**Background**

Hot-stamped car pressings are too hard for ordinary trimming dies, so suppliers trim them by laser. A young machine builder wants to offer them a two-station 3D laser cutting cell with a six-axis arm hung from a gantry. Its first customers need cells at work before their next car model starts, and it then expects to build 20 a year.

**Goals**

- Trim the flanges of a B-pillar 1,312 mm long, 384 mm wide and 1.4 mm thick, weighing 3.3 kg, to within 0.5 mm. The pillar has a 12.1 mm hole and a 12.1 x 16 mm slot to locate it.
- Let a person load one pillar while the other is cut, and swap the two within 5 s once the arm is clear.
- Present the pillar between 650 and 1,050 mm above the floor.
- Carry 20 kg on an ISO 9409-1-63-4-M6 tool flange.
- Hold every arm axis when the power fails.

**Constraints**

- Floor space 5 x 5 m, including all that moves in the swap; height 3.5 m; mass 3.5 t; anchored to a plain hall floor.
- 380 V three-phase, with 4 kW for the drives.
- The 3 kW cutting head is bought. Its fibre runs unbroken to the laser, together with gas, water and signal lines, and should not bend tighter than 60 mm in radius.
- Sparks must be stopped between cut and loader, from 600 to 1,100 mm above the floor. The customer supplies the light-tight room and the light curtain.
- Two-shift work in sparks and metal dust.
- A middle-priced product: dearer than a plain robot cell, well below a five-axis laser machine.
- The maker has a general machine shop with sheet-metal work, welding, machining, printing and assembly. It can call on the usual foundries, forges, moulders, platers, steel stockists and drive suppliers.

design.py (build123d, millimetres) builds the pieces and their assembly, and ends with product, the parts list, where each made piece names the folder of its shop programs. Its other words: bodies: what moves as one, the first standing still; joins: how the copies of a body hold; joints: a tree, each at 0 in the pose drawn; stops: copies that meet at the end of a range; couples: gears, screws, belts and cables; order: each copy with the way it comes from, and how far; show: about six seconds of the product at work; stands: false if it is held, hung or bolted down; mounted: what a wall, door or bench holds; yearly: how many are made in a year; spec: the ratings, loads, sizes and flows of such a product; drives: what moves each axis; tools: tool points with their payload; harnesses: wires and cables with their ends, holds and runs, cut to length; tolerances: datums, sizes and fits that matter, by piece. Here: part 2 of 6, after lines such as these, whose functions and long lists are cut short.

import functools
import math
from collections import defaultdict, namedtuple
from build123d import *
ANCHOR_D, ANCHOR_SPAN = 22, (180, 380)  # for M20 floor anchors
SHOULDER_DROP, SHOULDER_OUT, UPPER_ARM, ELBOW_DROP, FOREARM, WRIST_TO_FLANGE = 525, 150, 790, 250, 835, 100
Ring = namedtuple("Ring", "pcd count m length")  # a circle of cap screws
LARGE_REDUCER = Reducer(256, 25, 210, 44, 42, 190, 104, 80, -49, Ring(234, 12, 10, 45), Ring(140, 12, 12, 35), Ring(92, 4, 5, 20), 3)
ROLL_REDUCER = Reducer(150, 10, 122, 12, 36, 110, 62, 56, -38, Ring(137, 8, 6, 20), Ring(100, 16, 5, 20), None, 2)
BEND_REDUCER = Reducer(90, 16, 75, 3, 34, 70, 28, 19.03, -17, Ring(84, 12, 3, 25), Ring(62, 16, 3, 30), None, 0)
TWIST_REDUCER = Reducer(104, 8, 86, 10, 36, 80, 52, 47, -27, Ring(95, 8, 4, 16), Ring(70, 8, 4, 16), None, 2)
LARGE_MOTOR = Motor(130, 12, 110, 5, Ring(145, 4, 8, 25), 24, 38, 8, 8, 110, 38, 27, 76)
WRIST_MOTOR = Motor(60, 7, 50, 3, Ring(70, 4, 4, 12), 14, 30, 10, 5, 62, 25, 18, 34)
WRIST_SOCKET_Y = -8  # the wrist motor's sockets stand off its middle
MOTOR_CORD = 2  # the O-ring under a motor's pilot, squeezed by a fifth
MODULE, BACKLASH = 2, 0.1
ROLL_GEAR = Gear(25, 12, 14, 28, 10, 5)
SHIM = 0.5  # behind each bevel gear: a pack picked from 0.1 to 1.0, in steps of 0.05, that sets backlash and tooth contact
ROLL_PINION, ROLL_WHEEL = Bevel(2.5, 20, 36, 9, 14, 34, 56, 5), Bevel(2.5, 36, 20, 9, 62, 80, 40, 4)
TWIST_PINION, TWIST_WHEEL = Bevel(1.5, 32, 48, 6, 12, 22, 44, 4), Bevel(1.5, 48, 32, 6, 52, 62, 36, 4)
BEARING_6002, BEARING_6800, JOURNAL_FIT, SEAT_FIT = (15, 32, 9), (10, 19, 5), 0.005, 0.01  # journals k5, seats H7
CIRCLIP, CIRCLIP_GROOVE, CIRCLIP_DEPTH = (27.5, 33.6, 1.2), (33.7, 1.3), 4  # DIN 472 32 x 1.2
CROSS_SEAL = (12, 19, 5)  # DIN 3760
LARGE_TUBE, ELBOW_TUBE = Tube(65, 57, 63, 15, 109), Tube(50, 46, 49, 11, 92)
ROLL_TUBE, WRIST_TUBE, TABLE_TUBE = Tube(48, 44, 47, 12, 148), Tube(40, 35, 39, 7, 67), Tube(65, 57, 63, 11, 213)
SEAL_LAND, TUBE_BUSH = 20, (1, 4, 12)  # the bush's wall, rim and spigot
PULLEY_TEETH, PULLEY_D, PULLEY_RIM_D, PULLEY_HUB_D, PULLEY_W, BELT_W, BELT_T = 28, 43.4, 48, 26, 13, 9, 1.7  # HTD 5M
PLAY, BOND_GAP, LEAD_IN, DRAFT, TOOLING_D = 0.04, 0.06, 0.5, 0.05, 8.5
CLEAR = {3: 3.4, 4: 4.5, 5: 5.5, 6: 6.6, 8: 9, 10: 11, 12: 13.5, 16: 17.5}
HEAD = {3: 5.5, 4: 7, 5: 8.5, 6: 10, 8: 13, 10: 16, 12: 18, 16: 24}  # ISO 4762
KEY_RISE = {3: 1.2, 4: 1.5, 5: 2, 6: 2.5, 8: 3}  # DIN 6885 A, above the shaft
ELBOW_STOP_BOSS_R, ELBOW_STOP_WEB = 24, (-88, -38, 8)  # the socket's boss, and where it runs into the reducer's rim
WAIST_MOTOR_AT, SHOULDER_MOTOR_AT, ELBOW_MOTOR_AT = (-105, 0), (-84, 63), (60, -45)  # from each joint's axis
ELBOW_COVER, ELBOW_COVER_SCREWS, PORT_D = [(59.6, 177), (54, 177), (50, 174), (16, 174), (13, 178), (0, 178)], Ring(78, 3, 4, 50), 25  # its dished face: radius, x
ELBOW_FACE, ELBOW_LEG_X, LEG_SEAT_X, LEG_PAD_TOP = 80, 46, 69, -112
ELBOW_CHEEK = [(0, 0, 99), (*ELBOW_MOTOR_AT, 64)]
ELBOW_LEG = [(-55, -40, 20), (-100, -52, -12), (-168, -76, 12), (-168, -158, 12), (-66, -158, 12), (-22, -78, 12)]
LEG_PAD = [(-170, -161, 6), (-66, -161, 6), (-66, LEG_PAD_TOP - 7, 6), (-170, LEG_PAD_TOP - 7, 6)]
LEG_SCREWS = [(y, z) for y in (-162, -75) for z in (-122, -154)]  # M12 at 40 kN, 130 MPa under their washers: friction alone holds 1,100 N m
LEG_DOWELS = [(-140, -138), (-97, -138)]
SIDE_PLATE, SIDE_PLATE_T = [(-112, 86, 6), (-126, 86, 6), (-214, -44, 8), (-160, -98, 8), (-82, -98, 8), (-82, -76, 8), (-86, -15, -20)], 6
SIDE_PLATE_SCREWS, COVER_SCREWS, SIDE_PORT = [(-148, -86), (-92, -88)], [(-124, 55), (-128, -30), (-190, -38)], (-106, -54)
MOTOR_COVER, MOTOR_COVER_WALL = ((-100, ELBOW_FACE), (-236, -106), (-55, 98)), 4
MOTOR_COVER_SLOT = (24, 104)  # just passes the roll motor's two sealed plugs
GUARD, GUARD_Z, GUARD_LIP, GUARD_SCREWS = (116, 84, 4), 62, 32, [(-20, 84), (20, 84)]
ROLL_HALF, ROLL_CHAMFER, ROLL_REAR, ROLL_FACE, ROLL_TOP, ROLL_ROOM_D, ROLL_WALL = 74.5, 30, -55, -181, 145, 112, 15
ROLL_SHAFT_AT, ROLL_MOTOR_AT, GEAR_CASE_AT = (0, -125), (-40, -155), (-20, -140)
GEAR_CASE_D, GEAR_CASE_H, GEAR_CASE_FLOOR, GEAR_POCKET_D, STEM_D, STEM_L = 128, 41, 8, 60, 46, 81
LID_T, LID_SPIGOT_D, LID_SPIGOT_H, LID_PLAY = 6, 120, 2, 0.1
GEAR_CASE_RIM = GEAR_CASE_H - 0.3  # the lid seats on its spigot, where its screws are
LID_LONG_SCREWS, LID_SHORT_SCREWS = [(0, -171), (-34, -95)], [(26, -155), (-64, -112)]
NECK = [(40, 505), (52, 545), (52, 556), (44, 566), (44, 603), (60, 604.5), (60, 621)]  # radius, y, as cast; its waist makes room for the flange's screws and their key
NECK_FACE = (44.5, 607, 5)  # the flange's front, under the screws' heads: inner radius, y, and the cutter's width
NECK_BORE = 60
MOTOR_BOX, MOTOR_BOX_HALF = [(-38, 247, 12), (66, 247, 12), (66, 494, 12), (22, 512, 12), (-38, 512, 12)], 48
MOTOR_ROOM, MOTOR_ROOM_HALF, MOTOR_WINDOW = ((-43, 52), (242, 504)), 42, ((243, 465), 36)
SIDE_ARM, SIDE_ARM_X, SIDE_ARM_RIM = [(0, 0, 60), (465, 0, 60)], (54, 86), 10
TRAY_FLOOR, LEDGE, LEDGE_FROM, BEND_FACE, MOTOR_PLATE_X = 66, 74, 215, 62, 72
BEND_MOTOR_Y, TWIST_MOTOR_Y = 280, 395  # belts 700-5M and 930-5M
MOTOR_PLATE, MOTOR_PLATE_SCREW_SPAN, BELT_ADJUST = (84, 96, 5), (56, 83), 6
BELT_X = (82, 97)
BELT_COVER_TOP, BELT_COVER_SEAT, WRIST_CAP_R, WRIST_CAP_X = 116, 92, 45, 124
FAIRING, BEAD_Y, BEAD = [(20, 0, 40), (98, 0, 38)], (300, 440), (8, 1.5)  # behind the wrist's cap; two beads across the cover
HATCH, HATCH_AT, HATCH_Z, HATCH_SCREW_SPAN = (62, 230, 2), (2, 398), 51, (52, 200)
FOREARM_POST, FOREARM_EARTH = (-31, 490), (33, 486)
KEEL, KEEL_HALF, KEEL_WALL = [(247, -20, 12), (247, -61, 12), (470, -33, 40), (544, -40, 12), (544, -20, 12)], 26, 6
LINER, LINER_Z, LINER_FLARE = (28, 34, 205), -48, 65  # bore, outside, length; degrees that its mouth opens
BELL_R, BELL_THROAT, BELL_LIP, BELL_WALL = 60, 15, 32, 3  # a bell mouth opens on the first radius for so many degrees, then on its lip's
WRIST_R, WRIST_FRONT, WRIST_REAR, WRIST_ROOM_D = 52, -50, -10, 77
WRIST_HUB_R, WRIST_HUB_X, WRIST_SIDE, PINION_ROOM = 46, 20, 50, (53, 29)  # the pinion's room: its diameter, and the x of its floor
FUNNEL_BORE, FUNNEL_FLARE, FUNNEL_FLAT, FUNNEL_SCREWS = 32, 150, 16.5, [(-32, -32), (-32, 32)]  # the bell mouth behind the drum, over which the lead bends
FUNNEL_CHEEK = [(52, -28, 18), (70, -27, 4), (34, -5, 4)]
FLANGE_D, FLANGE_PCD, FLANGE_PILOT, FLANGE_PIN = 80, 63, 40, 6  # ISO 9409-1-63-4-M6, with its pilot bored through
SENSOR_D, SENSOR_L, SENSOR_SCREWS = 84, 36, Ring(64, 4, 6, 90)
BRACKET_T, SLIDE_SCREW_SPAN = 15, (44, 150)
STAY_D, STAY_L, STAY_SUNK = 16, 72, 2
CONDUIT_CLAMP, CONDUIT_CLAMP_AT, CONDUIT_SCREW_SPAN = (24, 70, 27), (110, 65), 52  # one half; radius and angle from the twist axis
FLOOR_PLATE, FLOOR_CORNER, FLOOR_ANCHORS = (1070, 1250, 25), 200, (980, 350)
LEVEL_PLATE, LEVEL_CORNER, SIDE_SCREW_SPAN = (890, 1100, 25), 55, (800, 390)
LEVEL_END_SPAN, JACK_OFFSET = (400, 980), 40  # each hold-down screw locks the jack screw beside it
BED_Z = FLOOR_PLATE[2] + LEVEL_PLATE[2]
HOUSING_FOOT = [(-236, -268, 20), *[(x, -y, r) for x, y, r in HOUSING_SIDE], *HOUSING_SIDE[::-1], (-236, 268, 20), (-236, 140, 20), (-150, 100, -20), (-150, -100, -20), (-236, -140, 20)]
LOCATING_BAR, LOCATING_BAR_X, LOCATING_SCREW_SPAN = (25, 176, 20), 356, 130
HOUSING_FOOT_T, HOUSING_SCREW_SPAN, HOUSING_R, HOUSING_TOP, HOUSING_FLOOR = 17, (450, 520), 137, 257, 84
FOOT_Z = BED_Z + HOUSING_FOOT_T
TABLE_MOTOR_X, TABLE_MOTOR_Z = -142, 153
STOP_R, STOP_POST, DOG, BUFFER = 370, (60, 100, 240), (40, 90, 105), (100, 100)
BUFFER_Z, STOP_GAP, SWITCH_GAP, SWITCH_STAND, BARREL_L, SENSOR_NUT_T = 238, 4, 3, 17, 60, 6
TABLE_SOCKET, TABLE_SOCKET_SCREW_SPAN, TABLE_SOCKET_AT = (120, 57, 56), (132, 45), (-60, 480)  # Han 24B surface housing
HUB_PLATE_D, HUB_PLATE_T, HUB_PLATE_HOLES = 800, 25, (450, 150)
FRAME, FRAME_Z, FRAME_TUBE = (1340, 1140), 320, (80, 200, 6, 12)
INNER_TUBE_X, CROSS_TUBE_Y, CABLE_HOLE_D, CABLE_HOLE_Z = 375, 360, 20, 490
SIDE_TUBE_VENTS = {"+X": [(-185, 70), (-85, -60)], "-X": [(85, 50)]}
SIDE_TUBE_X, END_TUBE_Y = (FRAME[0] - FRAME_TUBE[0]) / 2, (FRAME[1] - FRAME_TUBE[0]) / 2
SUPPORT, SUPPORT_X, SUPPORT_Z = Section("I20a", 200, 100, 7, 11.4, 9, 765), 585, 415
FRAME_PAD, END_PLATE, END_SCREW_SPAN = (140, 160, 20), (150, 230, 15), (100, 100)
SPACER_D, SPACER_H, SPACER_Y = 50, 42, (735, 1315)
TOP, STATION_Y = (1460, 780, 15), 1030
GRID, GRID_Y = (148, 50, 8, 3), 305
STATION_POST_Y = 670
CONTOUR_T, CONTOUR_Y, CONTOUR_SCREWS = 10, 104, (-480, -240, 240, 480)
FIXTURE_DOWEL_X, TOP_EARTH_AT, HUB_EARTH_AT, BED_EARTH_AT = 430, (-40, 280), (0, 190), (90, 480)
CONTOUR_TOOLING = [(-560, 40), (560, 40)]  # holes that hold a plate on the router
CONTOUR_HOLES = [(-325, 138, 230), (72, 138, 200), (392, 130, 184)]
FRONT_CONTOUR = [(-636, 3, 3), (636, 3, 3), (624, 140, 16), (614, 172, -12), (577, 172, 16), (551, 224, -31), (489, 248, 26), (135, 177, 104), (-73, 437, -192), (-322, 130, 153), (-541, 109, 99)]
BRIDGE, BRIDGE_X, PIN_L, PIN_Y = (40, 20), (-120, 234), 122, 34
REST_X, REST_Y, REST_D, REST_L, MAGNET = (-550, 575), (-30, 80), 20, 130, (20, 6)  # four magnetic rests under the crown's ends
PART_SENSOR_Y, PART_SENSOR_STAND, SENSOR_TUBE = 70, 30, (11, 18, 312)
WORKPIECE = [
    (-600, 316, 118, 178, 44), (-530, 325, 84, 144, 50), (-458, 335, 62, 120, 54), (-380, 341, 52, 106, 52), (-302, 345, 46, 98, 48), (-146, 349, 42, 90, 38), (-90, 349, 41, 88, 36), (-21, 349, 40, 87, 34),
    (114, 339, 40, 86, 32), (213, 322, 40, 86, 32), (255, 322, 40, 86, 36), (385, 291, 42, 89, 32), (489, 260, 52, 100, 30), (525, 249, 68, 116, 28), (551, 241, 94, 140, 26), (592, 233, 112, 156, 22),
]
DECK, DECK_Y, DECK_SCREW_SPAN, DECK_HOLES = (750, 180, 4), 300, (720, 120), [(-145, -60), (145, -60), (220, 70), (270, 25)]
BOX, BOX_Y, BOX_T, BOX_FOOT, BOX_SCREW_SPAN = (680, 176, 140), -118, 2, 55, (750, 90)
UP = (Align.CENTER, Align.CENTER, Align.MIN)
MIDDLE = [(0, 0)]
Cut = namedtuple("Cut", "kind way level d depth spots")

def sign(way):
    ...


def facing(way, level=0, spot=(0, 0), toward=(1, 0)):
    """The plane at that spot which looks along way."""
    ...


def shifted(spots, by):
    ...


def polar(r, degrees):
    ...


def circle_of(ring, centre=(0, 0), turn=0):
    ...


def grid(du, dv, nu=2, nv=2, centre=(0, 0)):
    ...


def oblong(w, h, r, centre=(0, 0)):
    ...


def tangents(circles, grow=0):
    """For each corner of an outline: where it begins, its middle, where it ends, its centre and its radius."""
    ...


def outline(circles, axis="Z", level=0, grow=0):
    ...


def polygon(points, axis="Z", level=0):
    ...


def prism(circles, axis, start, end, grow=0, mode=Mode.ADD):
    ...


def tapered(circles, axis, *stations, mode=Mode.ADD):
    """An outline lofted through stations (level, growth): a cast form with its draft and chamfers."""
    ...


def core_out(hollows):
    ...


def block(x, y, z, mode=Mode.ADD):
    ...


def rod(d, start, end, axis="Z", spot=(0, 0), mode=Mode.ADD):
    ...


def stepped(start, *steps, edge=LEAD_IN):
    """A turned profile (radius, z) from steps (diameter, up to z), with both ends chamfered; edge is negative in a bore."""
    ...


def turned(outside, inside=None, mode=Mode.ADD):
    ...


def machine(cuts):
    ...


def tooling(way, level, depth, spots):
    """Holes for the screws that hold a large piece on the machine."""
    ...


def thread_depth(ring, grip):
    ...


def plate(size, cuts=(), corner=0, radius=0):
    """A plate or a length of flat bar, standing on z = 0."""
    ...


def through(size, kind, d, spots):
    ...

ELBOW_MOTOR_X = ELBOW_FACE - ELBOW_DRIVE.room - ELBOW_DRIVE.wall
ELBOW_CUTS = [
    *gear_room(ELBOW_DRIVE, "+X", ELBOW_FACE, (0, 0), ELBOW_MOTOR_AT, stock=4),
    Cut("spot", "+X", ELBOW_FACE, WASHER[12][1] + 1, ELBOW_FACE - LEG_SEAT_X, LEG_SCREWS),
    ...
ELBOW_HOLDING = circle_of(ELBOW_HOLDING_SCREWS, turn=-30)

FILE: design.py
ELBOW_TOOLING = [
    tooling("+X", ELBOW_FACE + 3, ELBOW_FACE - ELBOW_MOTOR_X + 6, ELBOW_HOLDING),
    *[Cut("blind drill", way, level + 3 * sign(way), 14, 13, ELBOW_HOLDING) for way, level in (("+X", ELBOW_FACE), ("-X", ELBOW_MOTOR_X))],  # the screws' heads lie under the face mill
]
ELBOW_HOLLOWS = [([(*ELBOW_MOTOR_AT, 44)], "X", (ELBOW_FACE - 25, -4), (ELBOW_FACE - 29, 0), (ELBOW_MOTOR_X + 24, 0), (ELBOW_MOTOR_X + 20, -4))]


def elbow_casting(stock=0):
    with BuildPart() as casting:
        tapered(ELBOW_CHEEK, "X", (ELBOW_MOTOR_X - stock, -1.6), (ELBOW_FACE + stock, DRAFT * stock))
        tapered(ELBOW_LEG, "X", (ELBOW_LEG_X + 2, -0.9), (ELBOW_FACE + stock, DRAFT * stock))
        tapered(LEG_PAD, "X", (ELBOW_LEG_X - stock, -0.2), (ELBOW_LEG_X + 2, 0))
        tapered([(*SIDE_PORT, ELBOW_STOP_BOSS_R), ELBOW_STOP_WEB], "X", (ELBOW_LEG_X, -0.9), (ELBOW_FACE + stock, DRAFT * stock))
    return casting.part


def make_elbow_housing():
    with BuildPart() as housing:
        add(elbow_casting())
        core_out(ELBOW_HOLLOWS)
        machine(ELBOW_CUTS + ELBOW_TOOLING)
    return housing.part


def under_elbow(spots):
    return shifted(spots, (0, ELBOW_DROP))


ROLL_PLUGS = grid(90, 0, 2, 1)
ROLL_HOUSING_CUTS = [
    Cut("sealed seat", "-Y", ROLL_FACE, ROLL_REDUCER.body_d, ROLL_REDUCER.back + 1, MIDDLE),
    Cut("blind tap", "-Y", ROLL_FACE, 6, thread_depth(ROLL_REDUCER.case, ROLL_REDUCER.flange_t), circle_of(ROLL_REDUCER.case)),
    Cut("bore", "-Y", ROLL_REAR - ROLL_WALL - 1, ROLL_TUBE.d + 6, ROLL_WALL + 1 - ROLL_TUBE.seat_l, MIDDLE),
    Cut("seat", "+Y", ROLL_REAR, ROLL_TUBE.seat_d, ROLL_TUBE.seat_l + 1, MIDDLE),
    Cut("tap", "+Y", ROLL_REAR, 10, ROLL_WALL, ROLL_PLUGS),
    Cut("seat", "+Z", ROLL_TOP, STEM_D, STEM_L + 16, [ROLL_SHAFT_AT]),
    Cut("blind tap", "+Z", ROLL_TOP, 6, 15, LID_LONG_SCREWS),
    Cut("blind tap", "+X", ELBOW_LEG_X, 12, 27.5, under_elbow(LEG_SCREWS)),
    Cut("blind ream", "+X", ELBOW_LEG_X, 8, 12, under_elbow(LEG_DOWELS)),
]
ROLL_HOUSING_HOLLOWS = [([(0, 0, ROLL_ROOM_D / 2 + 2)], "Y", (ROLL_FACE - 4, 0), (ROLL_REAR - ROLL_WALL - 6, -3.5), (ROLL_REAR - ROLL_WALL, -9))]


def roll_housing_casting(stock=0):
    """An eight-sided barrel round the roll axis, under a tower for the pinion shaft."""
    a, b = ROLL_HALF - 8, ROLL_HALF - ROLL_CHAMFER - 3
    barrel = [(b, -a, 8), (a, -b, 8), (a, b, 8), (b, a, 8), (-b, a, 8), (-a, b, 8), (-a, -b, 8), (-b, -a, 8)]
    tower = oblong(2 * ELBOW_LEG_X + 10, 100, 5, (0, ROLL_TOP - 46))
    with BuildPart() as casting:
        for form in (barrel, tower):
            tapered(form, "Y", (ROLL_FACE - stock, DRAFT * stock), (ROLL_REAR + stock, -2.6))
        tapered(oblong(40, 56, 10, (-14, 104)), "Y", (ROLL_REAR + 4, 0), (ROLL_REAR - 30, -1.2), (ROLL_REAR - 34, -5), mode=Mode.SUBTRACT)
    return casting.part


def make_roll_housing():
    with BuildPart() as housing:
        add(roll_housing_casting())
        core_out(ROLL_HOUSING_HOLLOWS)
        split(bisect_by=facing("+Z", ROLL_TOP), keep=Keep.BOTTOM)
        block((ELBOW_LEG_X, ROLL_HALF), (ROLL_FACE - 1, ROLL_REAR + 1), (ROLL_HALF + 2, ROLL_TOP + 1), Mode.SUBTRACT)
        machine(ROLL_HOUSING_CUTS)
    return housing.part


def in_gear_case(spots):
    return shifted(spots, (-GEAR_CASE_AT[0], -GEAR_CASE_AT[1]))


STEM_AT, LID_MOTOR_AT = in_gear_case([ROLL_SHAFT_AT, ROLL_MOTOR_AT])
GEAR_CASE_PORT = Cut("tap", "+Y", GEAR_CASE_D / 2, 8, 21, [(STEM_AT[0], GEAR_CASE_H + LID_T - WRIST_MOTOR.collar - ROLL_GEAR.hub_l / 2)])  # for grease, and for the key to the gear's set screw
SEAT_6002 = BEARING_6002[1] + SEAT_FIT
GEAR_CASE_CUTS = [
    Cut("seat", "+Z", GEAR_CASE_RIM, LID_SPIGOT_D, GEAR_CASE_RIM - GEAR_CASE_H + LID_SPIGOT_H, MIDDLE),
    Cut("bore", "+Z", GEAR_CASE_H - LID_SPIGOT_H, GEAR_POCKET_D, GEAR_CASE_H - LID_SPIGOT_H - GEAR_CASE_FLOOR, [STEM_AT, LID_MOTOR_AT]),
    Cut("drill", "+Z", GEAR_CASE_FLOOR, 25, GEAR_CASE_FLOOR + STEM_L, [STEM_AT]),
    Cut("drill", "+Z", GEAR_CASE_H - LID_SPIGOT_H, CLEAR[6], GEAR_CASE_H - LID_SPIGOT_H, in_gear_case(LID_LONG_SCREWS)),
    Cut("blind tap", "+Z", GEAR_CASE_H - LID_SPIGOT_H, 6, 14, in_gear_case(LID_SHORT_SCREWS)),
    Cut("seat", "-Z", -STEM_L, SEAT_6002, STEM_L + GEAR_CASE_FLOOR + 1, [STEM_AT]),  # one bore for both bearings
    *[Cut("groove", "-Z", CIRCLIP_DEPTH + beside - STEM_L, *CIRCLIP_GROOVE, [STEM_AT]) for beside in (-CIRCLIP_GROOVE[1], BEARING_6002[2])],
]


def make_roll_gear_case():
    with BuildPart() as case:
        Cylinder(GEAR_CASE_D / 2, GEAR_CASE_RIM, align=UP)
        rod(STEM_D - PLAY, 0, -STEM_L, spot=STEM_AT)
        chamfer(case.edges().sort_by(Axis.Z)[0], LEAD_IN)
        machine([*GEAR_CASE_CUTS, GEAR_CASE_PORT])
    return case.part


LID_PROFILE = stepped(-LID_SPIGOT_H, (LID_SPIGOT_D - LID_PLAY, 0), (GEAR_CASE_D, LID_T))
LID_CUTS = [
    Cut("seat", "+Z", LID_T, WRIST_MOTOR.pilot_d, LID_T + LID_SPIGOT_H + 0.5, [LID_MOTOR_AT]),
    Cut("tap", "+Z", LID_T, 4, LID_T + LID_SPIGOT_H, circle_of(WRIST_MOTOR.screws, LID_MOTOR_AT)),
    Cut("drill", "+Z", LID_T, CLEAR[6], LID_T + LID_SPIGOT_H, in_gear_case(LID_LONG_SCREWS + LID_SHORT_SCREWS)),
]


def make_roll_motor_flange():
    with BuildPart() as lid:
        turned(LID_PROFILE)
        machine(LID_CUTS)
    return lid.part


def make_elbow_side_plate():
    with BuildPart() as side:
        prism(SIDE_PLATE, "Z", 0, SIDE_PLATE_T)
        machine([*SIDE_PLATE_CUTS, Cut("hole", "+Z", SIDE_PLATE_T, PORT_D, SIDE_PLATE_T, [SIDE_PORT])])
    return side.part


SIDE_PLATE_CUTS = [Cut("drill", "+Z", SIDE_PLATE_T, CLEAR[6], SIDE_PLATE_T, SIDE_PLATE_SCREWS), Cut("drill", "+Z", SIDE_PLATE_T, 5, SIDE_PLATE_T, COVER_SCREWS)]


def make_roll_motor_cover():
    (x0, x1), (y0, y1), (z0, z1) = MOTOR_COVER
    wall = MOTOR_COVER_WALL
    with BuildPart() as cover:
        for inset, mode in ((0, Mode.ADD), (wall, Mode.SUBTRACT)):
            with BuildPart(mode=mode) as shell:
                block((x0 + inset, x1 - inset), (y0 + inset, y1 - inset), (z0 + inset, z1 - inset))
                chamfer(shell.edges().filter_by(Axis.X).group_by(Axis.Z)[0].sort_by(Axis.Y)[0], 22 - inset * 0.6)
                fillet(shell.edges(), 5 - inset)
        for spot in COVER_SCREWS:
            rod(11, x1 - 14, x1 - 1, "X", spot)
        machine([Cut("hole", "+X", x1, 3.2, 12, COVER_SCREWS)])
        rod(GEAR_CASE_D + 4, z0 - 1, z0 + 8, spot=GEAR_CASE_AT, mode=Mode.SUBTRACT)
        rod(2 * ELBOW_STOP_BOSS_R + 3, ELBOW_LEG_X - 2, x1 + 1, "X", SIDE_PORT, Mode.SUBTRACT)
        width, height = MOTOR_COVER_SLOT
        prism(oblong(width, 2 * height, 10, (ROLL_MOTOR_AT[0] + WRIST_SOCKET_Y, z0)), "Y", y1 - 10, y1 + 1, mode=Mode.SUBTRACT)
    return cover.part


def make_cable_guard():
    """Bent sheet over the cables that leave the elbow; z = 0 lies on the housing."""
    length, width, t = GUARD
    with BuildPart() as guard:
        with BuildSketch(Plane.YZ) as section:
            Polygon((GUARD_Z, 0), (GUARD_Z + GUARD_LIP, 0), (GUARD_Z + GUARD_LIP, t), (GUARD_Z + t, t), (GUARD_Z + t, length), (GUARD_Z, length), align=None)
            fillet(section.vertices().sort_by_distance((GUARD_Z + t, t))[0], t)
            fillet(section.vertices().sort_by_distance((GUARD_Z, 0))[0], 2 * t)
        extrude(amount=width / 2, both=True)
        machine([Cut("hole", "+Z", t, CLEAR[5], t, GUARD_SCREWS)])
    return guard.part


def rim_spots():
    """Screws along the middle of the side arm's rim."""
    front, rear = tangents(SIDE_ARM, -SIDE_ARM_RIM / 2)
    row = [tuple(a + (b - a) * f for a, b in zip(front[2], rear[0])) for f in (0.12, 0.42, 0.72, 1)]
    return row + [rear[1]] + [(y, -z) for y, z in row[::-1]]


MOTOR_PLATE_SPOTS = [(BEND_MOTOR_Y, 0), (TWIST_MOTOR_Y, 0)]
HATCH_SPOTS = grid(HATCH_SCREW_SPAN[0], HATCH_SCREW_SPAN[1] / 2, 2, 3)
NECK_SEAT = FOREARM + ROLL_FACE - ROLL_REDUCER.front
FOREARM_CUTS = [
    Cut("bore", "+X", TRAY_FLOOR + 1, BEND_REDUCER.flange_d + 2, TRAY_FLOOR + 1 - BEND_FACE, MIDDLE),
    Cut("seat", "+X", BEND_FACE, BEND_REDUCER.body_d, BEND_FACE - SIDE_ARM_X[0] + 1, MIDDLE),
    Cut("tap", "+X", BEND_FACE, BEND_REDUCER.case.m, BEND_FACE - SIDE_ARM_X[0], circle_of(BEND_REDUCER.case)),
    Cut("pocket", "+X", LEDGE + 1, (MOTOR_PLATE[0] + BELT_ADJUST + 2, MOTOR_PLATE[1] + 0.6, 5), LEDGE + 1 - MOTOR_PLATE_X, MOTOR_PLATE_SPOTS),
    Cut("blind tap", "+X", MOTOR_PLATE_X, 4, 9, [s for spot in MOTOR_PLATE_SPOTS for s in grid(*MOTOR_PLATE_SCREW_SPAN, centre=spot)]),
    Cut("blind tap", "+X", SIDE_ARM_X[1], 4, 12, rim_spots()),
    Cut("seat", "+Y", NECK[-1][1], ROLL_REDUCER.out_d, NECK[-1][1] - NECK_SEAT, MIDDLE),
    Cut("drill", "+Y", NECK_SEAT, CLEAR[ROLL_REDUCER.out.m], NECK_SEAT - NECK_FACE[1], circle_of(ROLL_REDUCER.out)),
    Cut("tap", "+Z", HATCH_Z, 4, HATCH_Z - MOTOR_ROOM_HALF, shifted(HATCH_SPOTS, HATCH_AT)),
    Cut("tap", "-Z", -MOTOR_BOX_HALF, 6, 9, [FOREARM_POST, FOREARM_EARTH]),
]
KEEL_FRONT = KEEL[0][0] - KEEL[0][2]
LINER_SEAT = Cut("drill", "-Y", KEEL_FRONT, LINER[1], 20, [(0, LINER_Z)])
FOREARM_TOOLING = [tooling("-Y", MOTOR_ROOM[1][0] - 8, 8, grid(30, 30))]


def keel(wall=0):
    """Round below, and rising into the neck."""
    with BuildPart() as body:
        prism([(y + (y < BEND_MOTOR_Y) * (wall - DRAFT * z), z, r) for y, z, r in KEEL], "X", -2 * KEEL_HALF, 2 * KEEL_HALF, -wall)
        prism([(0, LINER_Z, KEEL_HALF), (2, 0, KEEL_HALF), (-2, 0, KEEL_HALF)], "Y", KEEL_FRONT - 1, NECK[-1][1], -wall, Mode.INTERSECT)
    return body.part


def forearm_casting(stock=0):
    """A round neck, the box for the two wrist motors over a keel, and one side arm out to the wrist."""
    inner, outer = SIDE_ARM_X
    with BuildPart() as casting:
        prism(SIDE_ARM, "X", inner - 1, outer + 10)
        side = [(inner + 1.2, 50), (inner + 12, 64), (outer + 2, 64)]
        extrude(polygon([(inner, 0), *[(x, -z) for x, z in side], (outer + 3.5, 0), *side[::-1]], "Y"), 700, both=True, mode=Mode.INTERSECT)
        tapered(MOTOR_BOX, "Z", (-MOTOR_BOX_HALF, -7), (6 - MOTOR_BOX_HALF, -1), (0, 0), (MOTOR_BOX_HALF - 6, -1), (MOTOR_BOX_HALF, -7))
        revolve(polygon([(0, NECK[0][1]), *NECK[:-1], (NECK[-1][0], NECK[-1][1] + stock), (0, NECK[-1][1] + 2 * stock)]), Axis.Y)
        tapered(oblong(*HATCH[:2], 8, HATCH_AT), "Z", (MOTOR_ROOM_HALF, 0.6), (HATCH_Z, 0))
        add(keel())
    return casting.part


def forearm_core(reach=1):
    (y0, y1), half = MOTOR_WINDOW
    (x0, x1), (front, rear) = MOTOR_ROOM
    with BuildPart() as core:
        prism(SIDE_ARM, "X", TRAY_FLOOR, SIDE_ARM_X[1] + 4 + reach, -SIDE_ARM_RIM)
        block((TRAY_FLOOR, LEDGE), (LEDGE_FROM, 700), (-70, 70), Mode.SUBTRACT)
        prism(oblong(x1 - x0, 2 * MOTOR_ROOM_HALF, 6, ((x0 + x1) / 2, 0)), "Y", front, rear)
        prism(oblong(y1 - y0, 2 * half, 5, ((y0 + y1) / 2, 0)), "X", x1 - 8, LEDGE + 1)
        rod(NECK_BORE, rear - 1, NECK[-1][1] + 6 + reach, "Y")
        prism(oblong(HATCH[0] - 22, HATCH[1] - 20, 8, HATCH_AT), "Z", 0, HATCH_Z + 3 + reach)
        for spot in (FOREARM_POST, FOREARM_EARTH):
            tapered([(*spot, 8)], "Z", (-MOTOR_ROOM_HALF - 1, 1), (3 - MOTOR_ROOM_HALF, 0), mode=Mode.SUBTRACT)
        add(keel(KEEL_WALL))
    return core.part


def make_forearm():
    with BuildPart() as forearm:
        add(forearm_casting())
        add(forearm_core(), mode=Mode.SUBTRACT)
        split(bisect_by=facing("+X", SIDE_ARM_X[1]), keep=Keep.BOTTOM)
        r, y, width = NECK_FACE
        revolve(polygon([(r, y - width), (NECK[-1][0] + 1, y - width), (NECK[-1][0] + 1, y), (r, y)]), Axis.Y, mode=Mode.SUBTRACT)
        machine([*FOREARM_CUTS, LINER_SEAT, *FOREARM_TOOLING])
    return forearm.part


def bell(bore, flare, wall):
    """A bell mouth that opens toward -z; without a wall, the room in it."""
    centre = (bore / 2 + BELL_R, 0)
    (lip,) = shifted([polar(BELL_R - BELL_LIP, 180 + BELL_THROAT)], centre)
    ends = []
    with BuildPart() as body:
        with BuildSketch(Plane.XZ):
            with BuildLine():
                for under in {0, wall}:
                    throat = shifted([polar(BELL_R - under, 180 + angle) for angle in (0, BELL_THROAT / 2, BELL_THROAT)], centre)
                    rim = shifted([polar(BELL_LIP - under, 180 + angle) for angle in (BELL_THROAT, flare / 2, flare)], lip)
                    ThreePointArc(*throat)
                    ThreePointArc(*rim)
                    ends.append((throat[0], rim[-1]))
                if wall:
                    for pair in zip(*ends):
                        Line(*pair)
                else:
                    Polyline(rim[-1], (rim[-1][0], -BELL_R), (0, -BELL_R), (0, 0), throat[0])
            make_face()
        revolve(axis=Axis.Z)
    return body.part


def make_lead_liner():
    """The head's lead slides and twists in it; z = 0 lies on the keel's front."""
    bore, d, length = LINER
    with BuildPart() as liner:
        add(bell(bore, LINER_FLARE, BELL_WALL))
        turned(stepped(-BELL_WALL, (d + 8, 0), (d - 0.3, length)))
        add(bell(bore, LINER_FLARE, 0), mode=Mode.SUBTRACT)
        rod(bore, 0, length, mode=Mode.SUBTRACT)
        fillet(liner.edges().filter_by(GeomType.CIRCLE).group_by(Axis.Z)[-1].sort_by(SortBy.RADIUS)[0], 2)
    return liner.part


def make_roll_bell_mouth():
    """Bonded into the roll's cable tube, where the head's lead slides out to its loop; z = 0 lies on the tube's end."""
    bore = ROLL_TUBE.bore - BELL_WALL
    with BuildPart() as mouth:
        add(bell(bore, LINER_FLARE, BELL_WALL))
        rod(ROLL_TUBE.bore - 0.3, 0, TUBE_BUSH[2])
        rod(bore, 0, TUBE_BUSH[2], mode=Mode.SUBTRACT)
    return mouth.part


def make_wrist_funnel():
    """A slice of a bell mouth between two cheeks, which keep the lead in the plane of the bend and off the hub's screws; z = 0 lies on the drum's back."""
    mouth = bell(FUNNEL_BORE, FUNNEL_FLARE, BELL_WALL)
    cheek = [(side * y, z, r) for side in (1, -1) for y, z, r in FUNNEL_CHEEK[::side]]
    with BuildPart() as room:
        add(bell(FUNNEL_BORE, FUNNEL_FLARE, 0))
        block((2 - FUNNEL_FLAT, FUNNEL_FLAT - 2), (-2 * BELL_R, 2 * BELL_R), (-BELL_R, 0), Mode.INTERSECT)
    with BuildPart() as funnel:
        add(mouth)
        block((-FUNNEL_FLAT, FUNNEL_FLAT), (-2 * BELL_R, 2 * BELL_R), (-BELL_R, 0), Mode.INTERSECT)
        prism(cheek, "X", -FUNNEL_FLAT, FUNNEL_FLAT)
        prism([*[(FUNNEL_FLAT - 7, y, 6) for _, y in FUNNEL_SCREWS], *[(*spot, 6) for spot in FUNNEL_SCREWS[::-1]]], "Z", -BELL_WALL, 0)
        add(room.part, mode=Mode.SUBTRACT)
        machine([Cut("hole", "+Z", 0, CLEAR[4] + 0.3, BELL_WALL, FUNNEL_SCREWS)])
    return funnel.part


BELT_COVER_CUTS = [Cut("spot", "+X", BELT_COVER_SEAT + 12, 11, 12, rim_spots()), Cut("drill", "+X", BELT_COVER_SEAT, CLEAR[4], BELT_COVER_SEAT - SIDE_ARM_X[1], rim_spots())]
BELT_COVER_HOLLOWS = [
    ([(y, z, r - 13) for y, z, r in SIDE_ARM], "X", (SIDE_ARM_X[1] - 4, 0), (BELT_COVER_SEAT + 3, -0.5), (BELT_COVER_TOP - 4, -20)),
    ([(0, 0, WRIST_CAP_R - 3)], "X", (BELT_COVER_SEAT, 0), (WRIST_CAP_X - 8, -2), (WRIST_CAP_X - 5, -5)),
]


def belt_cover_casting(stock=0):
    rim = SIDE_ARM_X[1]
    with BuildPart() as casting:
        tapered(SIDE_ARM, "X", (rim - stock, DRAFT * stock), (BELT_COVER_SEAT + 1, -0.3), (BELT_COVER_TOP, -30))
        tapered([(0, 0, WRIST_CAP_R)], "X", (BELT_COVER_SEAT, 2), (WRIST_CAP_X - 2, 0), (WRIST_CAP_X, -2))
        tapered(FAIRING, "X", (BELT_COVER_SEAT, 4), (BELT_COVER_TOP - 2, 0), (BELT_COVER_TOP + 1.5, -24))
        for y in BEAD_Y:
            width, rise = BEAD
            side = [(BELT_COVER_SEAT + 1, SIDE_ARM[0][2] - 1), (BELT_COVER_SEAT + 3.5, SIDE_ARM[0][2] - 1.3), (BELT_COVER_TOP + rise, SIDE_ARM[0][2] - 29.5)]
            extrude(polygon([*side, *[(x, -z) for x, z in side[::-1]]], "Y", y), width / 2, both=True)
    return casting.part


def make_belt_cover():
    with BuildPart() as cover:
        add(belt_cover_casting())
        core_out(BELT_COVER_HOLLOWS)
        machine(BELT_COVER_CUTS)
    return cover.part


def make_forearm_hatch():
    return plate(HATCH, [through(HATCH, "hole", CLEAR[4], HATCH_SPOTS)], radius=8)


MOTOR_PLATE_CUTS = [Cut("seat", "+Z", MOTOR_PLATE[2], WRIST_MOTOR.pilot_d, MOTOR_PLATE[2] + 0.5, MIDDLE), through(MOTOR_PLATE, "tap", 4, circle_of(WRIST_MOTOR.screws))]


def make_wrist_motor_plate():
    """Its slots set the belt's tension."""
    with BuildPart() as mount:
        with BuildSketch():
            RectangleRounded(*MOTOR_PLATE[:2], 6)
            with GridLocations(*MOTOR_PLATE_SCREW_SPAN, 2, 2):
                SlotCenterToCenter(BELT_ADJUST, CLEAR[4], mode=Mode.SUBTRACT)
        extrude(amount=MOTOR_PLATE[2])
        machine(MOTOR_PLATE_CUTS)
    return mount.part

WRIST_SEAT = BEND_FACE + BEND_REDUCER.flange_t - BEND_REDUCER.front
WRIST_SECTION = [(0, 0, WRIST_R), (WRIST_SIDE - 6, 6 - WRIST_HUB_R, 6), (WRIST_SIDE - 6, WRIST_HUB_R - 6, 6)]
WRIST_SIDE_VIEW = [(0, 0, WRIST_HUB_R - 1), (WRIST_REAR - 4, WRIST_R - 11, 12), (WRIST_FRONT - 2, WRIST_R - 5, 6), (WRIST_FRONT - 2, 5 - WRIST_R, 6), (WRIST_REAR - 4, 11 - WRIST_R, 12)]
# Twelve screws, whose friction holds 150 N m: ten on the hub's face, and two in the gear room, which the key reaches through the grease ports
WRIST_SCREWS, WRIST_PORTS = sorted(circle_of(BEND_REDUCER.out))[6:], sorted(circle_of(BEND_REDUCER.out))[:2]
WRIST_FLOOR = WRIST_REAR - WRIST_TUBE.seat_l
WRIST_CUTS = [
    Cut("pocket", "+Y", WRIST_HUB_R, (4 * WRIST_HUB_X + 10, 2 * WRIST_R + 24, 10.5), WRIST_HUB_R - WRIST_REAR, [(-WRIST_HUB_X - 5, 0)]),
    Cut("blind tap", "+Y", WRIST_REAR, 4, 8, FUNNEL_SCREWS),
    Cut("sealed seat", "-Y", WRIST_FRONT, TWIST_REDUCER.body_d, TWIST_REDUCER.back + 1, MIDDLE),
    Cut("bore", "-Y", WRIST_FRONT + TWIST_REDUCER.back + 1, WRIST_ROOM_D, WRIST_FLOOR - WRIST_FRONT - TWIST_REDUCER.back - 1, MIDDLE),
    Cut("pocket", "-Y", WRIST_FRONT + TWIST_REDUCER.back + 1, (20, 28, 4.2), 13, [(WRIST_ROOM_D / 2 - 9.5, 0)]),
    Cut("seat", "-Y", WRIST_FLOOR, WRIST_TUBE.seat_d, WRIST_TUBE.seat_l + 1, MIDDLE),
    Cut("blind tap", "-Y", WRIST_FRONT, 4, 10, circle_of(TWIST_REDUCER.case)),
    Cut("seat", "+X", WRIST_SIDE, BEND_REDUCER.out_d, WRIST_SIDE - WRIST_SEAT, MIDDLE),
    Cut("bore", "+X", WRIST_SEAT, PINION_ROOM[0], WRIST_SEAT - PINION_ROOM[1], MIDDLE),
    Cut("seat", "+X", PINION_ROOM[1], BEARING_6800[1] + SEAT_FIT, BEARING_6800[2], MIDDLE),
    Cut("bore", "+X", PINION_ROOM[1] - BEARING_6800[2], 16, 1, MIDDLE),
    Cut("drill", "+X", WRIST_SEAT, CLEAR[BEND_REDUCER.out.m], WRIST_SEAT - WRIST_HUB_X, WRIST_SCREWS),
    Cut("drill", "+X", WRIST_SEAT, CLEAR[BEND_REDUCER.out.m], WRIST_SEAT - WRIST_ROOM_D / 2, WRIST_PORTS),
    Cut("tap", "-X", -WRIST_R, 8, WRIST_R - WRIST_ROOM_D / 2 + 2, WRIST_PORTS),
]


def make_wrist_housing():
    with BuildPart() as housing:
        prism(WRIST_SECTION, "Y", WRIST_FRONT, WRIST_HUB_R)
        prism(WRIST_SIDE_VIEW, "X", -WRIST_R - 1, WRIST_R, mode=Mode.INTERSECT)
        machine(WRIST_CUTS)
    return housing.part


FLANGE_T = WRIST_TO_FLANGE + WRIST_FRONT - TWIST_REDUCER.front
FLANGE_SCREWS = Ring(FLANGE_PCD, 4, 6, 20)
FLANGE_PROFILE = stepped(-FLANGE_T - 3, (TWIST_REDUCER.body_d, -8), (FLANGE_D, 0)), stepped(-FLANGE_T - 3, (TWIST_REDUCER.out_d, -FLANGE_T), (WRIST_TUBE.d + 3, -9), (FLANGE_PILOT, 0), edge=-LEAD_IN)
FLANGE_CUTS = [
    Cut("tap", "+Z", 0, 6, FLANGE_T, circle_of(FLANGE_SCREWS)),
    Cut("blind ream", "+Z", 0, FLANGE_PIN, 8, [(0, FLANGE_PCD / 2)]),
    Cut("spot", "+Z", 0, 7.5, 6, circle_of(TWIST_REDUCER.out)),
    Cut("drill", "+Z", -6, CLEAR[4], FLANGE_T - 6, circle_of(TWIST_REDUCER.out)),
]


def make_tool_flange():
    with BuildPart() as flange:
        turned(*FLANGE_PROFILE)
        machine(FLANGE_CUTS)
    return flange.part


STAY_SPOTS = circle_of(SENSOR_SCREWS)[1:]  # the lead leaves where a fourth would stand
CONDUIT_SCREW_SPOTS = shifted([polar(CONDUIT_SCREW_SPAN / 2, CONDUIT_CLAMP_AT[1] + side) for side in (-90, 90)], polar(*CONDUIT_CLAMP_AT))
HEAD_BRACKET = [(-24, -77, 10), (24, -77, 10), (54, 30, -20), *[(*spot, 14) for spot in CONDUIT_SCREW_SPOTS], (-24, 77, 10)]
HEAD_BRACKET_CUTS = [
    Cut("tap", "+Z", BRACKET_T, 6, BRACKET_T, CONDUIT_SCREW_SPOTS),
    Cut("spot", "+Z", BRACKET_T, 11, 7, STAY_SPOTS),
    Cut("drill", "+Z", BRACKET_T, CLEAR[6], BRACKET_T, STAY_SPOTS + grid(*SLIDE_SCREW_SPAN)),
    Cut("seat", "-Z", 0, STAY_D, STAY_SUNK, STAY_SPOTS),
]


def make_head_bracket():
    with BuildPart() as bracket:
        prism(HEAD_BRACKET, "Z", 0, BRACKET_T)
        machine(HEAD_BRACKET_CUTS)
    return bracket.part


STAY_PROFILE = stepped(0, (STAY_D - 0.1, STAY_L))
STAY_CUTS = [Cut("drill", way, level, CLEAR[6], STAY_L / 2 + 1, MIDDLE) for way, level in (("-Z", 0), ("+Z", STAY_L))]


def make_head_stay():
    with BuildPart() as stay:
        turned(STAY_PROFILE)
        machine(STAY_CUTS)
    return stay.part


# ================================================================ Gears, shafts and cable tubes
def flank(module, teeth, r, backlash):
    """Half the angle that a 20 degree involute tooth fills at radius r."""
    pitch, pressure = module * teeth / 2, math.radians(20)
    roll = math.acos(min(1, pitch * math.cos(pressure) / r))
    return math.degrees((math.pi * module / 2 - backlash) / (2 * pitch) + math.tan(pressure) - pressure - math.tan(roll) + roll)


def spur_teeth(teeth, level):
    pitch = MODULE * teeth / 2
    root, tip = pitch - 1.25 * MODULE, pitch + MODULE
    start = max(pitch * math.cos(math.radians(20)), root + 0.3 * MODULE)
    side = [(r, flank(MODULE, teeth, r, BACKLASH)) for r in (start, pitch, tip)]
    foot = side[0][1] + math.degrees(0.2 * MODULE / root)
    with BuildLine() as tooth:
        for s in (-1, 1):
            Line(polar(root, s * foot), polar(start, s * side[0][1]))
            ThreePointArc(*[polar(r, s * half) for r, half in side])
        Line(polar(tip, -side[2][1]), polar(tip, side[2][1]))
        Line(polar(root, foot), polar(root, 360 / teeth - foot))
    with BuildSketch(Plane.XY.offset(level)) as sketch:
        make_face([edge.rotate(Axis.Z, k * 360 / teeth) for k in range(teeth) for edge in tooth.edges()])
    return sketch.sketch


def gear_blank(gear, pilot_d=0):
    """Outer and inner profile; a wheel has a recess for the reducer's input shaft."""
    top, tip = gear.hub_l + gear.width, MODULE * (gear.teeth + 2)
    outside = stepped(0, *[(gear.hub_d, gear.hub_l)] * bool(gear.hub_l), (tip, top), edge=0)
    return outside, stepped(0, *[(pilot_d, 2)] * bool(pilot_d), (gear.bore, top), edge=-LEAD_IN)


def keyway(bore, key, start, end, mode=Mode.SUBTRACT):
    block((0, bore / 2 + KEY_RISE[key] + 0.3), (-key / 2, key / 2), (start, end), mode)


def pinion_cuts(gear):
    return [Cut("tap", "+Y", gear.hub_d / 2, 5, (gear.hub_d - gear.bore) / 2 + 1, [(0, gear.hub_l / 2)])]


def wheel_cuts(drive):
    ring, width = drive.reducer.hub, drive.wheel.width
    return [Cut("spot", "+Z", width, 2 * ring.m, width - 12, circle_of(ring)), Cut("drill", "+Z", 12, CLEAR[ring.m], 10, circle_of(ring))]


def make_spur_gear(gear, cuts, pilot_d=0):
    with BuildPart() as wheel:
        extrude(spur_teeth(gear.teeth, gear.hub_l), gear.width, dir=(0, 0, 1))
        if gear.hub_l:
            Cylinder(gear.hub_d / 2, gear.hub_l, align=UP)
            keyway(gear.bore, gear.key, 0, gear.hub_l + gear.width)
        turned(gear_blank(gear, pilot_d)[1], mode=Mode.SUBTRACT)
        machine(cuts)
    return wheel.part


def tube_profile(tube):
    """z = 0 is the shoulder that the tube is bonded against; the lip seal runs on the hardened land at its far end."""
    return stepped(-tube.seat_l, (tube.seat_d - BOND_GAP, 0), (tube.d + 1, tube.length - SEAL_LAND), (tube.d, tube.length)), stepped(-tube.seat_l, (tube.bore, tube.length), edge=-LEAD_IN)


def cable_tube(tube):
    with BuildPart() as piece:
        turned(*tube_profile(tube))
    return piece.part


def make_large_cable_tube():
    return cable_tube(LARGE_TUBE)


def make_elbow_cable_tube():
    return cable_tube(ELBOW_TUBE)


def make_roll_cable_tube():
    return cable_tube(ROLL_TUBE)


def make_wrist_cable_tube():
    return cable_tube(WRIST_TUBE)


def make_table_cable_tube():
    return cable_tube(TABLE_TUBE)


ROLL_MOTOR_Z = ROLL_TOP + GEAR_CASE_H + LID_T
ROLL_GEAR_Z = ROLL_MOTOR_Z - WRIST_MOTOR.collar
ROLL_BEARINGS = (ROLL_TOP - STEM_L + CIRCLIP_DEPTH, ROLL_TOP + GEAR_CASE_FLOOR - BEARING_6002[2])  # the lower one, between two circlips, locates the shaft; the upper one floats
ROLL_KEYS, ROLL_KEY = (47, ROLL_GEAR_Z - 11), (ROLL_GEAR.bore, ROLL_GEAR.key, 16)  # a key is its shaft's diameter, its width and its length
ROLL_SPACERS = [(ROLL_PINION.back + SHIM, ROLL_BEARINGS[0]), (ROLL_BEARINGS[1] + BEARING_6002[2], ROLL_GEAR_Z - ROLL_GEAR.hub_l - ROLL_GEAR.width)]  # between each gear and its bearing
JOURNAL_6002, JOURNAL_6800 = BEARING_6002[0] + JOURNAL_FIT, BEARING_6800[0] + JOURNAL_FIT
PINION_SHAFT_PROFILE = stepped(36, (13.98, ROLL_SPACERS[0][0] + 1), (JOURNAL_6002, ROLL_BEARINGS[0] + BEARING_6002[2]), (19, ROLL_BEARINGS[1]), (JOURNAL_6002, ROLL_SPACERS[1][1] - 0.5), (13.98, ROLL_GEAR_Z))


def keyseats(shaft_d, width, length, places):
    return [Cut("pocket", "+X", shaft_d / 2, (width, length, width / 2 - 0.01), width - KEY_RISE[width], [(0, z) for z in places])]  # DIN 6885 A


PINION_SHAFT_CUTS = keyseats(*ROLL_KEY, ROLL_KEYS)


def make_roll_pinion_shaft():
    with BuildPart() as shaft:
        turned(PINION_SHAFT_PROFILE)
        machine(PINION_SHAFT_CUTS)
    return shaft.part


CROSS_BEARINGS = (PINION_ROOM[1] - BEARING_6800[2], BELT_X[0] + PULLEY_W - BEARING_6800[2])  # the shaft lies between them, with a shoulder on each
CROSS_SEAL_X = CROSS_BEARINGS[1] - 1 - CROSS_SEAL[2]
CROSS_KEYS = {(TWIST_PINION.bore, TWIST_PINION.key, 10): TWIST_PINION.back - 6.5, (BEARING_6800[0], 3, 10): BELT_X[1] + PULLEY_W / 2}
CROSS_SHAFT_END = BEARING_6800[0] - 0.02  # the outer bearing and the pulley slide on
CROSS_SHAFT_PROFILE = stepped(CROSS_BEARINGS[0], (JOURNAL_6800, PINION_ROOM[1]), (11.98, TWIST_PINION.back + SHIM), (15, CROSS_SEAL_X - 2), (CROSS_SEAL[0], CROSS_BEARINGS[1]), (CROSS_SHAFT_END, BELT_X[1] + PULLEY_W))
CROSS_SHAFT_CUTS = [cut for size, x in CROSS_KEYS.items() for cut in keyseats(*size, [x])]


def make_table_gear_shim():
    with BuildPart() as pack:
        add(make_ring(LARGE_REDUCER.bore + 1, LARGE_REDUCER.in_d - 1, SHIM))
        machine([Cut("hole", "+Z", SHIM, CLEAR[LARGE_REDUCER.hub.m], SHIM, circle_of(LARGE_REDUCER.hub))])
    return pack.part


def make_wrist_cross_shaft():
    with BuildPart() as shaft:
        turned(CROSS_SHAFT_PROFILE)
        machine(CROSS_SHAFT_CUTS)
    return shaft.part


# ================================================================ Indexing table
LEVEL_SPOTS = grid(*SIDE_SCREW_SPAN) + grid(*LEVEL_END_SPAN)
JACK_SPOTS = grid(SIDE_SCREW_SPAN[0], SIDE_SCREW_SPAN[1] - 2 * JACK_OFFSET) + grid(LEVEL_END_SPAN[0] - 2 * JACK_OFFSET, LEVEL_END_SPAN[1])
TABLE_SOCKET_SPOTS = [corner[:2] for corner in oblong(*TABLE_SOCKET_SCREW_SPAN, 0)]
FLOOR_PLATE_CUTS = [through(FLOOR_PLATE, "drill", ANCHOR_D, grid(*FLOOR_ANCHORS, 2, 3)), through(FLOOR_PLATE, "tap", 16, LEVEL_SPOTS)]
LEVEL_PLATE_CUTS = [
    through(LEVEL_PLATE, "drill", CLEAR[16], LEVEL_SPOTS),
    through(LEVEL_PLATE, "tap", 16, grid(*HOUSING_SCREW_SPAN) + JACK_SPOTS),
    Cut("blind tap", "+Z", LEVEL_PLATE[2], 5, 12, shifted(TABLE_SOCKET_SPOTS, TABLE_SOCKET_AT)),
    Cut("blind tap", "+Z", LEVEL_PLATE[2], 6, 10, [BED_EARTH_AT]),
    Cut("blind tap", "+Z", LEVEL_PLATE[2], 8, 12, grid(0, LOCATING_SCREW_SPAN, 1, 2, (LOCATING_BAR_X, 0))),
]
LOCATING_SEAT = 11
LOCATING_BAR_CUTS = [Cut("spot", "+Z", LOCATING_BAR[2], HEAD[8] + 2, LOCATING_BAR[2] - LOCATING_SEAT, grid(0, LOCATING_SCREW_SPAN, 1, 2)), Cut("drill", "+Z", LOCATING_SEAT, CLEAR[8], LOCATING_SEAT, grid(0, LOCATING_SCREW_SPAN, 1, 2))]


def make_locating_bar():
    """Guides the housing's foot onto its screw holes as the crane lowers it."""
    return plate(LOCATING_BAR, LOCATING_BAR_CUTS)


def make_floor_plate():
    return plate(FLOOR_PLATE, FLOOR_PLATE_CUTS, corner=FLOOR_CORNER)


def make_levelling_plate():
    return plate(LEVEL_PLATE, LEVEL_PLATE_CUTS, corner=LEVEL_CORNER)


TABLE_PLUGS = [(0, 110), (0, 170)]
TABLE_HOUSING_CUTS = [
    Cut("sealed seat", "+Z", HOUSING_TOP, LARGE_REDUCER.body_d, LARGE_REDUCER.back + 1, MIDDLE),
    Cut("blind tap", "+Z", HOUSING_TOP, 10, thread_depth(LARGE_REDUCER.case, LARGE_REDUCER.flange_t), circle_of(LARGE_REDUCER.case)),
    Cut("bore", "+Z", HOUSING_FLOOR + 3, 74, 3, MIDDLE),
    Cut("seat", "+Z", HOUSING_FLOOR, TABLE_TUBE.seat_d, TABLE_TUBE.seat_l + 2, MIDDLE),
    Cut("spot", "+Z", BED_Z + HOUSING_FOOT_T + 1, 28, 3, grid(*HOUSING_SCREW_SPAN)),
    Cut("drill", "-Z", BED_Z, CLEAR[16], HOUSING_FOOT_T, grid(*HOUSING_SCREW_SPAN)),
    Cut("seat", "-X", TABLE_MOTOR_X, LARGE_MOTOR.pilot_d, LARGE_MOTOR.pilot_h + 0.8 * MOTOR_CORD, [(0, TABLE_MOTOR_Z)]),
    Cut("bore", "-X", TABLE_MOTOR_X, 90, 60, [(0, TABLE_MOTOR_Z)]),
    Cut("blind tap", "-X", TABLE_MOTOR_X, 8, 16, circle_of(LARGE_MOTOR.screws, (0, TABLE_MOTOR_Z))),
    Cut("tap", "-Y", -HOUSING_R, 10, 40, TABLE_PLUGS),
]
HOUSING_LUGS, HOUSING_LUG_TOP = [(260, -110), (260, 110)], 110  # the vise grips the casting by these
TABLE_HOUSING_TOOLING = [
    tooling("+Z", HOUSING_FLOOR, 14, [(0, 270)]),
    tooling("+Z", BED_Z + HOUSING_FOOT_T, HOUSING_FOOT_T + 4, grid(240, 520)),
]
TABLE_HOUSING_HOLLOWS = [([(0, 0, 38), (0, 330, 20)], "Z", (BED_Z - 4, 0), (HOUSING_FLOOR - 12, -2))]


def table_housing_casting(stock=0):
    """A drum on a ribbed foot, with a pad for the motor and a tunnel for the cable."""
    foot = FOOT_Z
    with BuildPart() as casting:
        tapered(HOUSING_FOOT, "Z", (BED_Z - stock, DRAFT * stock), (foot, -0.5))
        tapered([(0, 0, HOUSING_R)], "Z", (BED_Z - stock, DRAFT * stock), (HOUSING_TOP + stock, -4))
        tapered(oblong(80, 150, 8, (TABLE_MOTOR_X + 34.5, 0)), "Z", (BED_Z - stock, DRAFT * stock), (TABLE_MOTOR_Z + 72, -3))
        tapered(oblong(80, 188, 8, (0, 192)), "Z", (BED_Z, 0), (HOUSING_FLOOR - 2, -3))
        for spot in HOUSING_LUGS:
            tapered(oblong(22, 22, 6, spot), "Z", (foot - 1, 0), (HOUSING_LUG_TOP, -1.5))
        for a in range(45, 360, 90):
            tapered([(*polar(HOUSING_R - 15, a), 8), (*polar(310, a), 8)], "Z", (foot - 1, 0), (foot + 30, -2))
        tapered([(0, 0, 102)], "Z", (HOUSING_FLOOR + 2, -9), (HOUSING_FLOOR + 6, -4.5), (HOUSING_TOP + 4, 0), mode=Mode.SUBTRACT)
    return casting.part


def make_table_housing():
    with BuildPart() as housing:
        add(table_housing_casting())
        core_out(TABLE_HOUSING_HOLLOWS)
        block((TABLE_MOTOR_X - 10, TABLE_MOTOR_X), (-80, 80), (BED_Z - 1, HOUSING_TOP), Mode.SUBTRACT)
        machine(TABLE_HOUSING_CUTS + TABLE_HOUSING_TOOLING)
    return housing.part


STOP_POST_CUTS = [Cut("blind tap", "-X", -STOP_POST[0] / 2, 12, 38, [(0, BUFFER_Z - BED_Z)])]
SWITCH_BRACKET, SWITCH_BRACKET_X = (DOG[0] + STOP_GAP + BUFFER[1], 40, 10), (STOP_GAP + BUFFER[1]) / 2
SWITCH_BRACKET_CUTS = [through(SWITCH_BRACKET, "drill", 12.5, [(-SWITCH_BRACKET_X, 0)])]


def make_stop_post():
    return plate(STOP_POST, STOP_POST_CUTS)


def make_switch_bracket():
    """Holds a switch under the dog's path, where an overrun can't reach it."""
    return plate(SWITCH_BRACKET, SWITCH_BRACKET_CUTS)


def make_stop_dog():
    return plate(DOG)


HUB_PILOT = HOUSING_TOP + LARGE_REDUCER.front - FRAME_Z + HUB_PLATE_T
HUB_PLATE_CUTS = [Cut("seat", "-Z", 0, LARGE_REDUCER.out_d, HUB_PILOT, MIDDLE), Cut("drill", "-Z", HUB_PILOT, CLEAR[12], HUB_PLATE_T - HUB_PILOT, circle_of(LARGE_REDUCER.out))]
HUB_EARTH_CUT = Cut("blind tap", "+Z", HUB_PLATE_T, 6, 12, [HUB_EARTH_AT])
HUB_PLATE_TOOLING = [tooling("-Z", 0, HUB_PLATE_T, grid(170, 170))]


def hub_plate_blank():
    with BuildPart() as blank:
        with BuildSketch():
            Circle(HUB_PLATE_D / 2)
            Circle(48, mode=Mode.SUBTRACT)
            with PolarLocations(HUB_PLATE_HOLES[0] / 2, 6):
                Circle(HUB_PLATE_HOLES[1] / 2, mode=Mode.SUBTRACT)
        extrude(amount=HUB_PLATE_T)
    return blank.part


def make_hub_plate():
    with BuildPart() as hub:
        add(hub_plate_blank())
        machine([*HUB_PLATE_CUTS, HUB_EARTH_CUT, *HUB_PLATE_TOOLING])
    return hub.part


def frame_tube(length, cuts, mitred=False):
    """Rectangular tube along y; mitred ends are longest at +x."""
    w, h, wall, r = FRAME_TUBE
    with BuildPart() as tube:
        with BuildSketch(Plane.XZ):
            RectangleRounded(w, h, r)
            RectangleRounded(w - 2 * wall, h - 2 * wall, r - wall, mode=Mode.SUBTRACT)
        extrude(amount=length / 2 + w * mitred, both=True)
        if mitred:
            for end in (-1, 1):
                split(bisect_by=Plane((0, end * length / 2, 0), z_dir=(1, -end, 0)))
        machine(cuts)
    return tube.part


def on_tube(m, spots):
    return Cut("tap", "+Z", FRAME_TUBE[1] / 2, m, FRAME_TUBE[2], spots)


CABLE_HOLE_CUTS = [Cut("drill", "+X", FRAME_TUBE[0] / 2, CABLE_HOLE_D, FRAME_TUBE[0], [(0, CABLE_HOLE_Z - FRAME_Z - FRAME_TUBE[1] / 2)])]
INNER_TUBE_CUTS = [
    on_tube(6, [s for side in (-1, 1) for s in grid(0, DECK_SCREW_SPAN[1], 1, 2, (DECK_SCREW_SPAN[0] / 2 - INNER_TUBE_X, side * DECK_Y)) + grid(0, BOX_SCREW_SPAN[1], 1, 2, (0, side * BOX_Y))]),
]
SIDE_TUBE_CUTS = [Cut("drill", way, sign(way) * FRAME_TUBE[0] / 2, 12, FRAME_TUBE[2], spots) for way, spots in SIDE_TUBE_VENTS.items()]
INNER_TUBE_L, CROSS_TUBE_L = 2 * END_TUBE_Y - FRAME_TUBE[0], 2 * INNER_TUBE_X - FRAME_TUBE[0]


def make_frame_end_tube():
    return frame_tube(2 * SIDE_TUBE_X, CABLE_HOLE_CUTS, True)


def make_frame_side_tube():
    return frame_tube(2 * END_TUBE_Y, SIDE_TUBE_CUTS, True)


def make_frame_inner_tube():
    return frame_tube(INNER_TUBE_L, INNER_TUBE_CUTS)


def make_frame_cross_tube():
    return frame_tube(CROSS_TUBE_L, CABLE_HOLE_CUTS)


FRAME_PAD_CUTS = [through(FRAME_PAD, "tap", 12, grid(*END_SCREW_SPAN))]
END_PLATE_CUTS = [through(END_PLATE, "drill", CLEAR[12], grid(*END_SCREW_SPAN))]


def make_frame_pad():
    return plate(FRAME_PAD, FRAME_PAD_CUTS, radius=3)


def make_support_end_plate():
    return plate(END_PLATE, END_PLATE_CUTS, radius=3)


SPACER_CUTS = [Cut("blind tap", "+Z", SPACER_H, 12, 24, MIDDLE)]


def make_table_spacer():
    with BuildPart() as spacer:
        Cylinder(SPACER_D / 2, SPACER_H, align=UP)
        machine(SPACER_CUTS)
    return spacer.part


TOP_SPOTS = [(x, STATION_Y - y) for x in (-SUPPORT_X, SUPPORT_X) for y in SPACER_Y]
FIXTURE_DOWELS = [(s * FIXTURE_DOWEL_X, s * CONTOUR_Y) for s in (-1, 1)]
TOP_CUTS = [
    through(TOP, "drill", CLEAR[12] + 1, TOP_SPOTS),
    through(TOP, "drill", CABLE_HOLE_D, [(s * BRIDGE_X[0], s * PART_SENSOR_Y) for s in (-1, 1)]),
    through(TOP, "drill", CLEAR[5] + 0.5, [(x, y) for x in CONTOUR_SCREWS for y in (-CONTOUR_Y, CONTOUR_Y)]),  # the fixture goes on either way round
    through(TOP, "ream", 6, FIXTURE_DOWELS),
    through(TOP, "tap", 12, grid(*GRID, (0, GRID_Y))),
    through(TOP, "tap", 6, [(8, STATION_Y - STATION_POST_Y), TOP_EARTH_AT]),
]


def make_table_top():
    return plate(TOP, TOP_CUTS, radius=3)


def contour_cuts(side):
    return [Cut("blind tap", "-Y", 0, 5, 12, [(x, CONTOUR_T / 2) for x in CONTOUR_SCREWS]), Cut("jig ream", "-Y", 0, 6, 10, [(side * FIXTURE_DOWEL_X, CONTOUR_T / 2)])]


def contour_plate(edge, side):
    with BuildPart() as piece:
        extrude(edge, CONTOUR_T, dir=(0, 0, 1))
        for x, y, d in CONTOUR_HOLES:
            with Locations((x, y)):
                Hole(d / 2)
        machine([*contour_cuts(side), Cut("hole", "+Z", CONTOUR_T, CONTOUR_T, CONTOUR_T, CONTOUR_TOOLING)])
    return piece.part


def make_front_contour_plate():
    return contour_plate(outline(FRONT_CONTOUR), -1)


def make_rear_contour_plate():
    """Its upper edge follows the workpiece's rear flange."""
    end = FRONT_CONTOUR[1][0] + FRONT_CONTOUR[1][2]
    edge = [(x, z - depth) for x, z, _, _, depth in WORKPIECE[2:-3]]
    return contour_plate(polygon([(-end, 0), (end, 0), (end, 140), (end - 50, 175), *edge[::-1], (-end + 60, 200), (-end, 110)]), 1)


BRIDGE_BAR = (BRIDGE[0], 2 * CONTOUR_Y - CONTOUR_T, BRIDGE[1])
BRIDGE_CUTS = [through(BRIDGE_BAR, "ream", 12, [(0, PIN_Y)]), through(BRIDGE_BAR, "drill", SENSOR_TUBE[1] + 0.2, [(0, PART_SENSOR_Y)])]
REST_BRIDGE_CUTS = [through(BRIDGE_BAR, "drill", CLEAR[8], [(0, y) for y in REST_Y])]
REST_PROFILE = stepped(0, (REST_D, REST_L))
REST_CUTS = [Cut("blind tap", "-Z", 0, 8, 18, MIDDLE), Cut("blind tap", "+Z", REST_L, 6, 12, MIDDLE)]
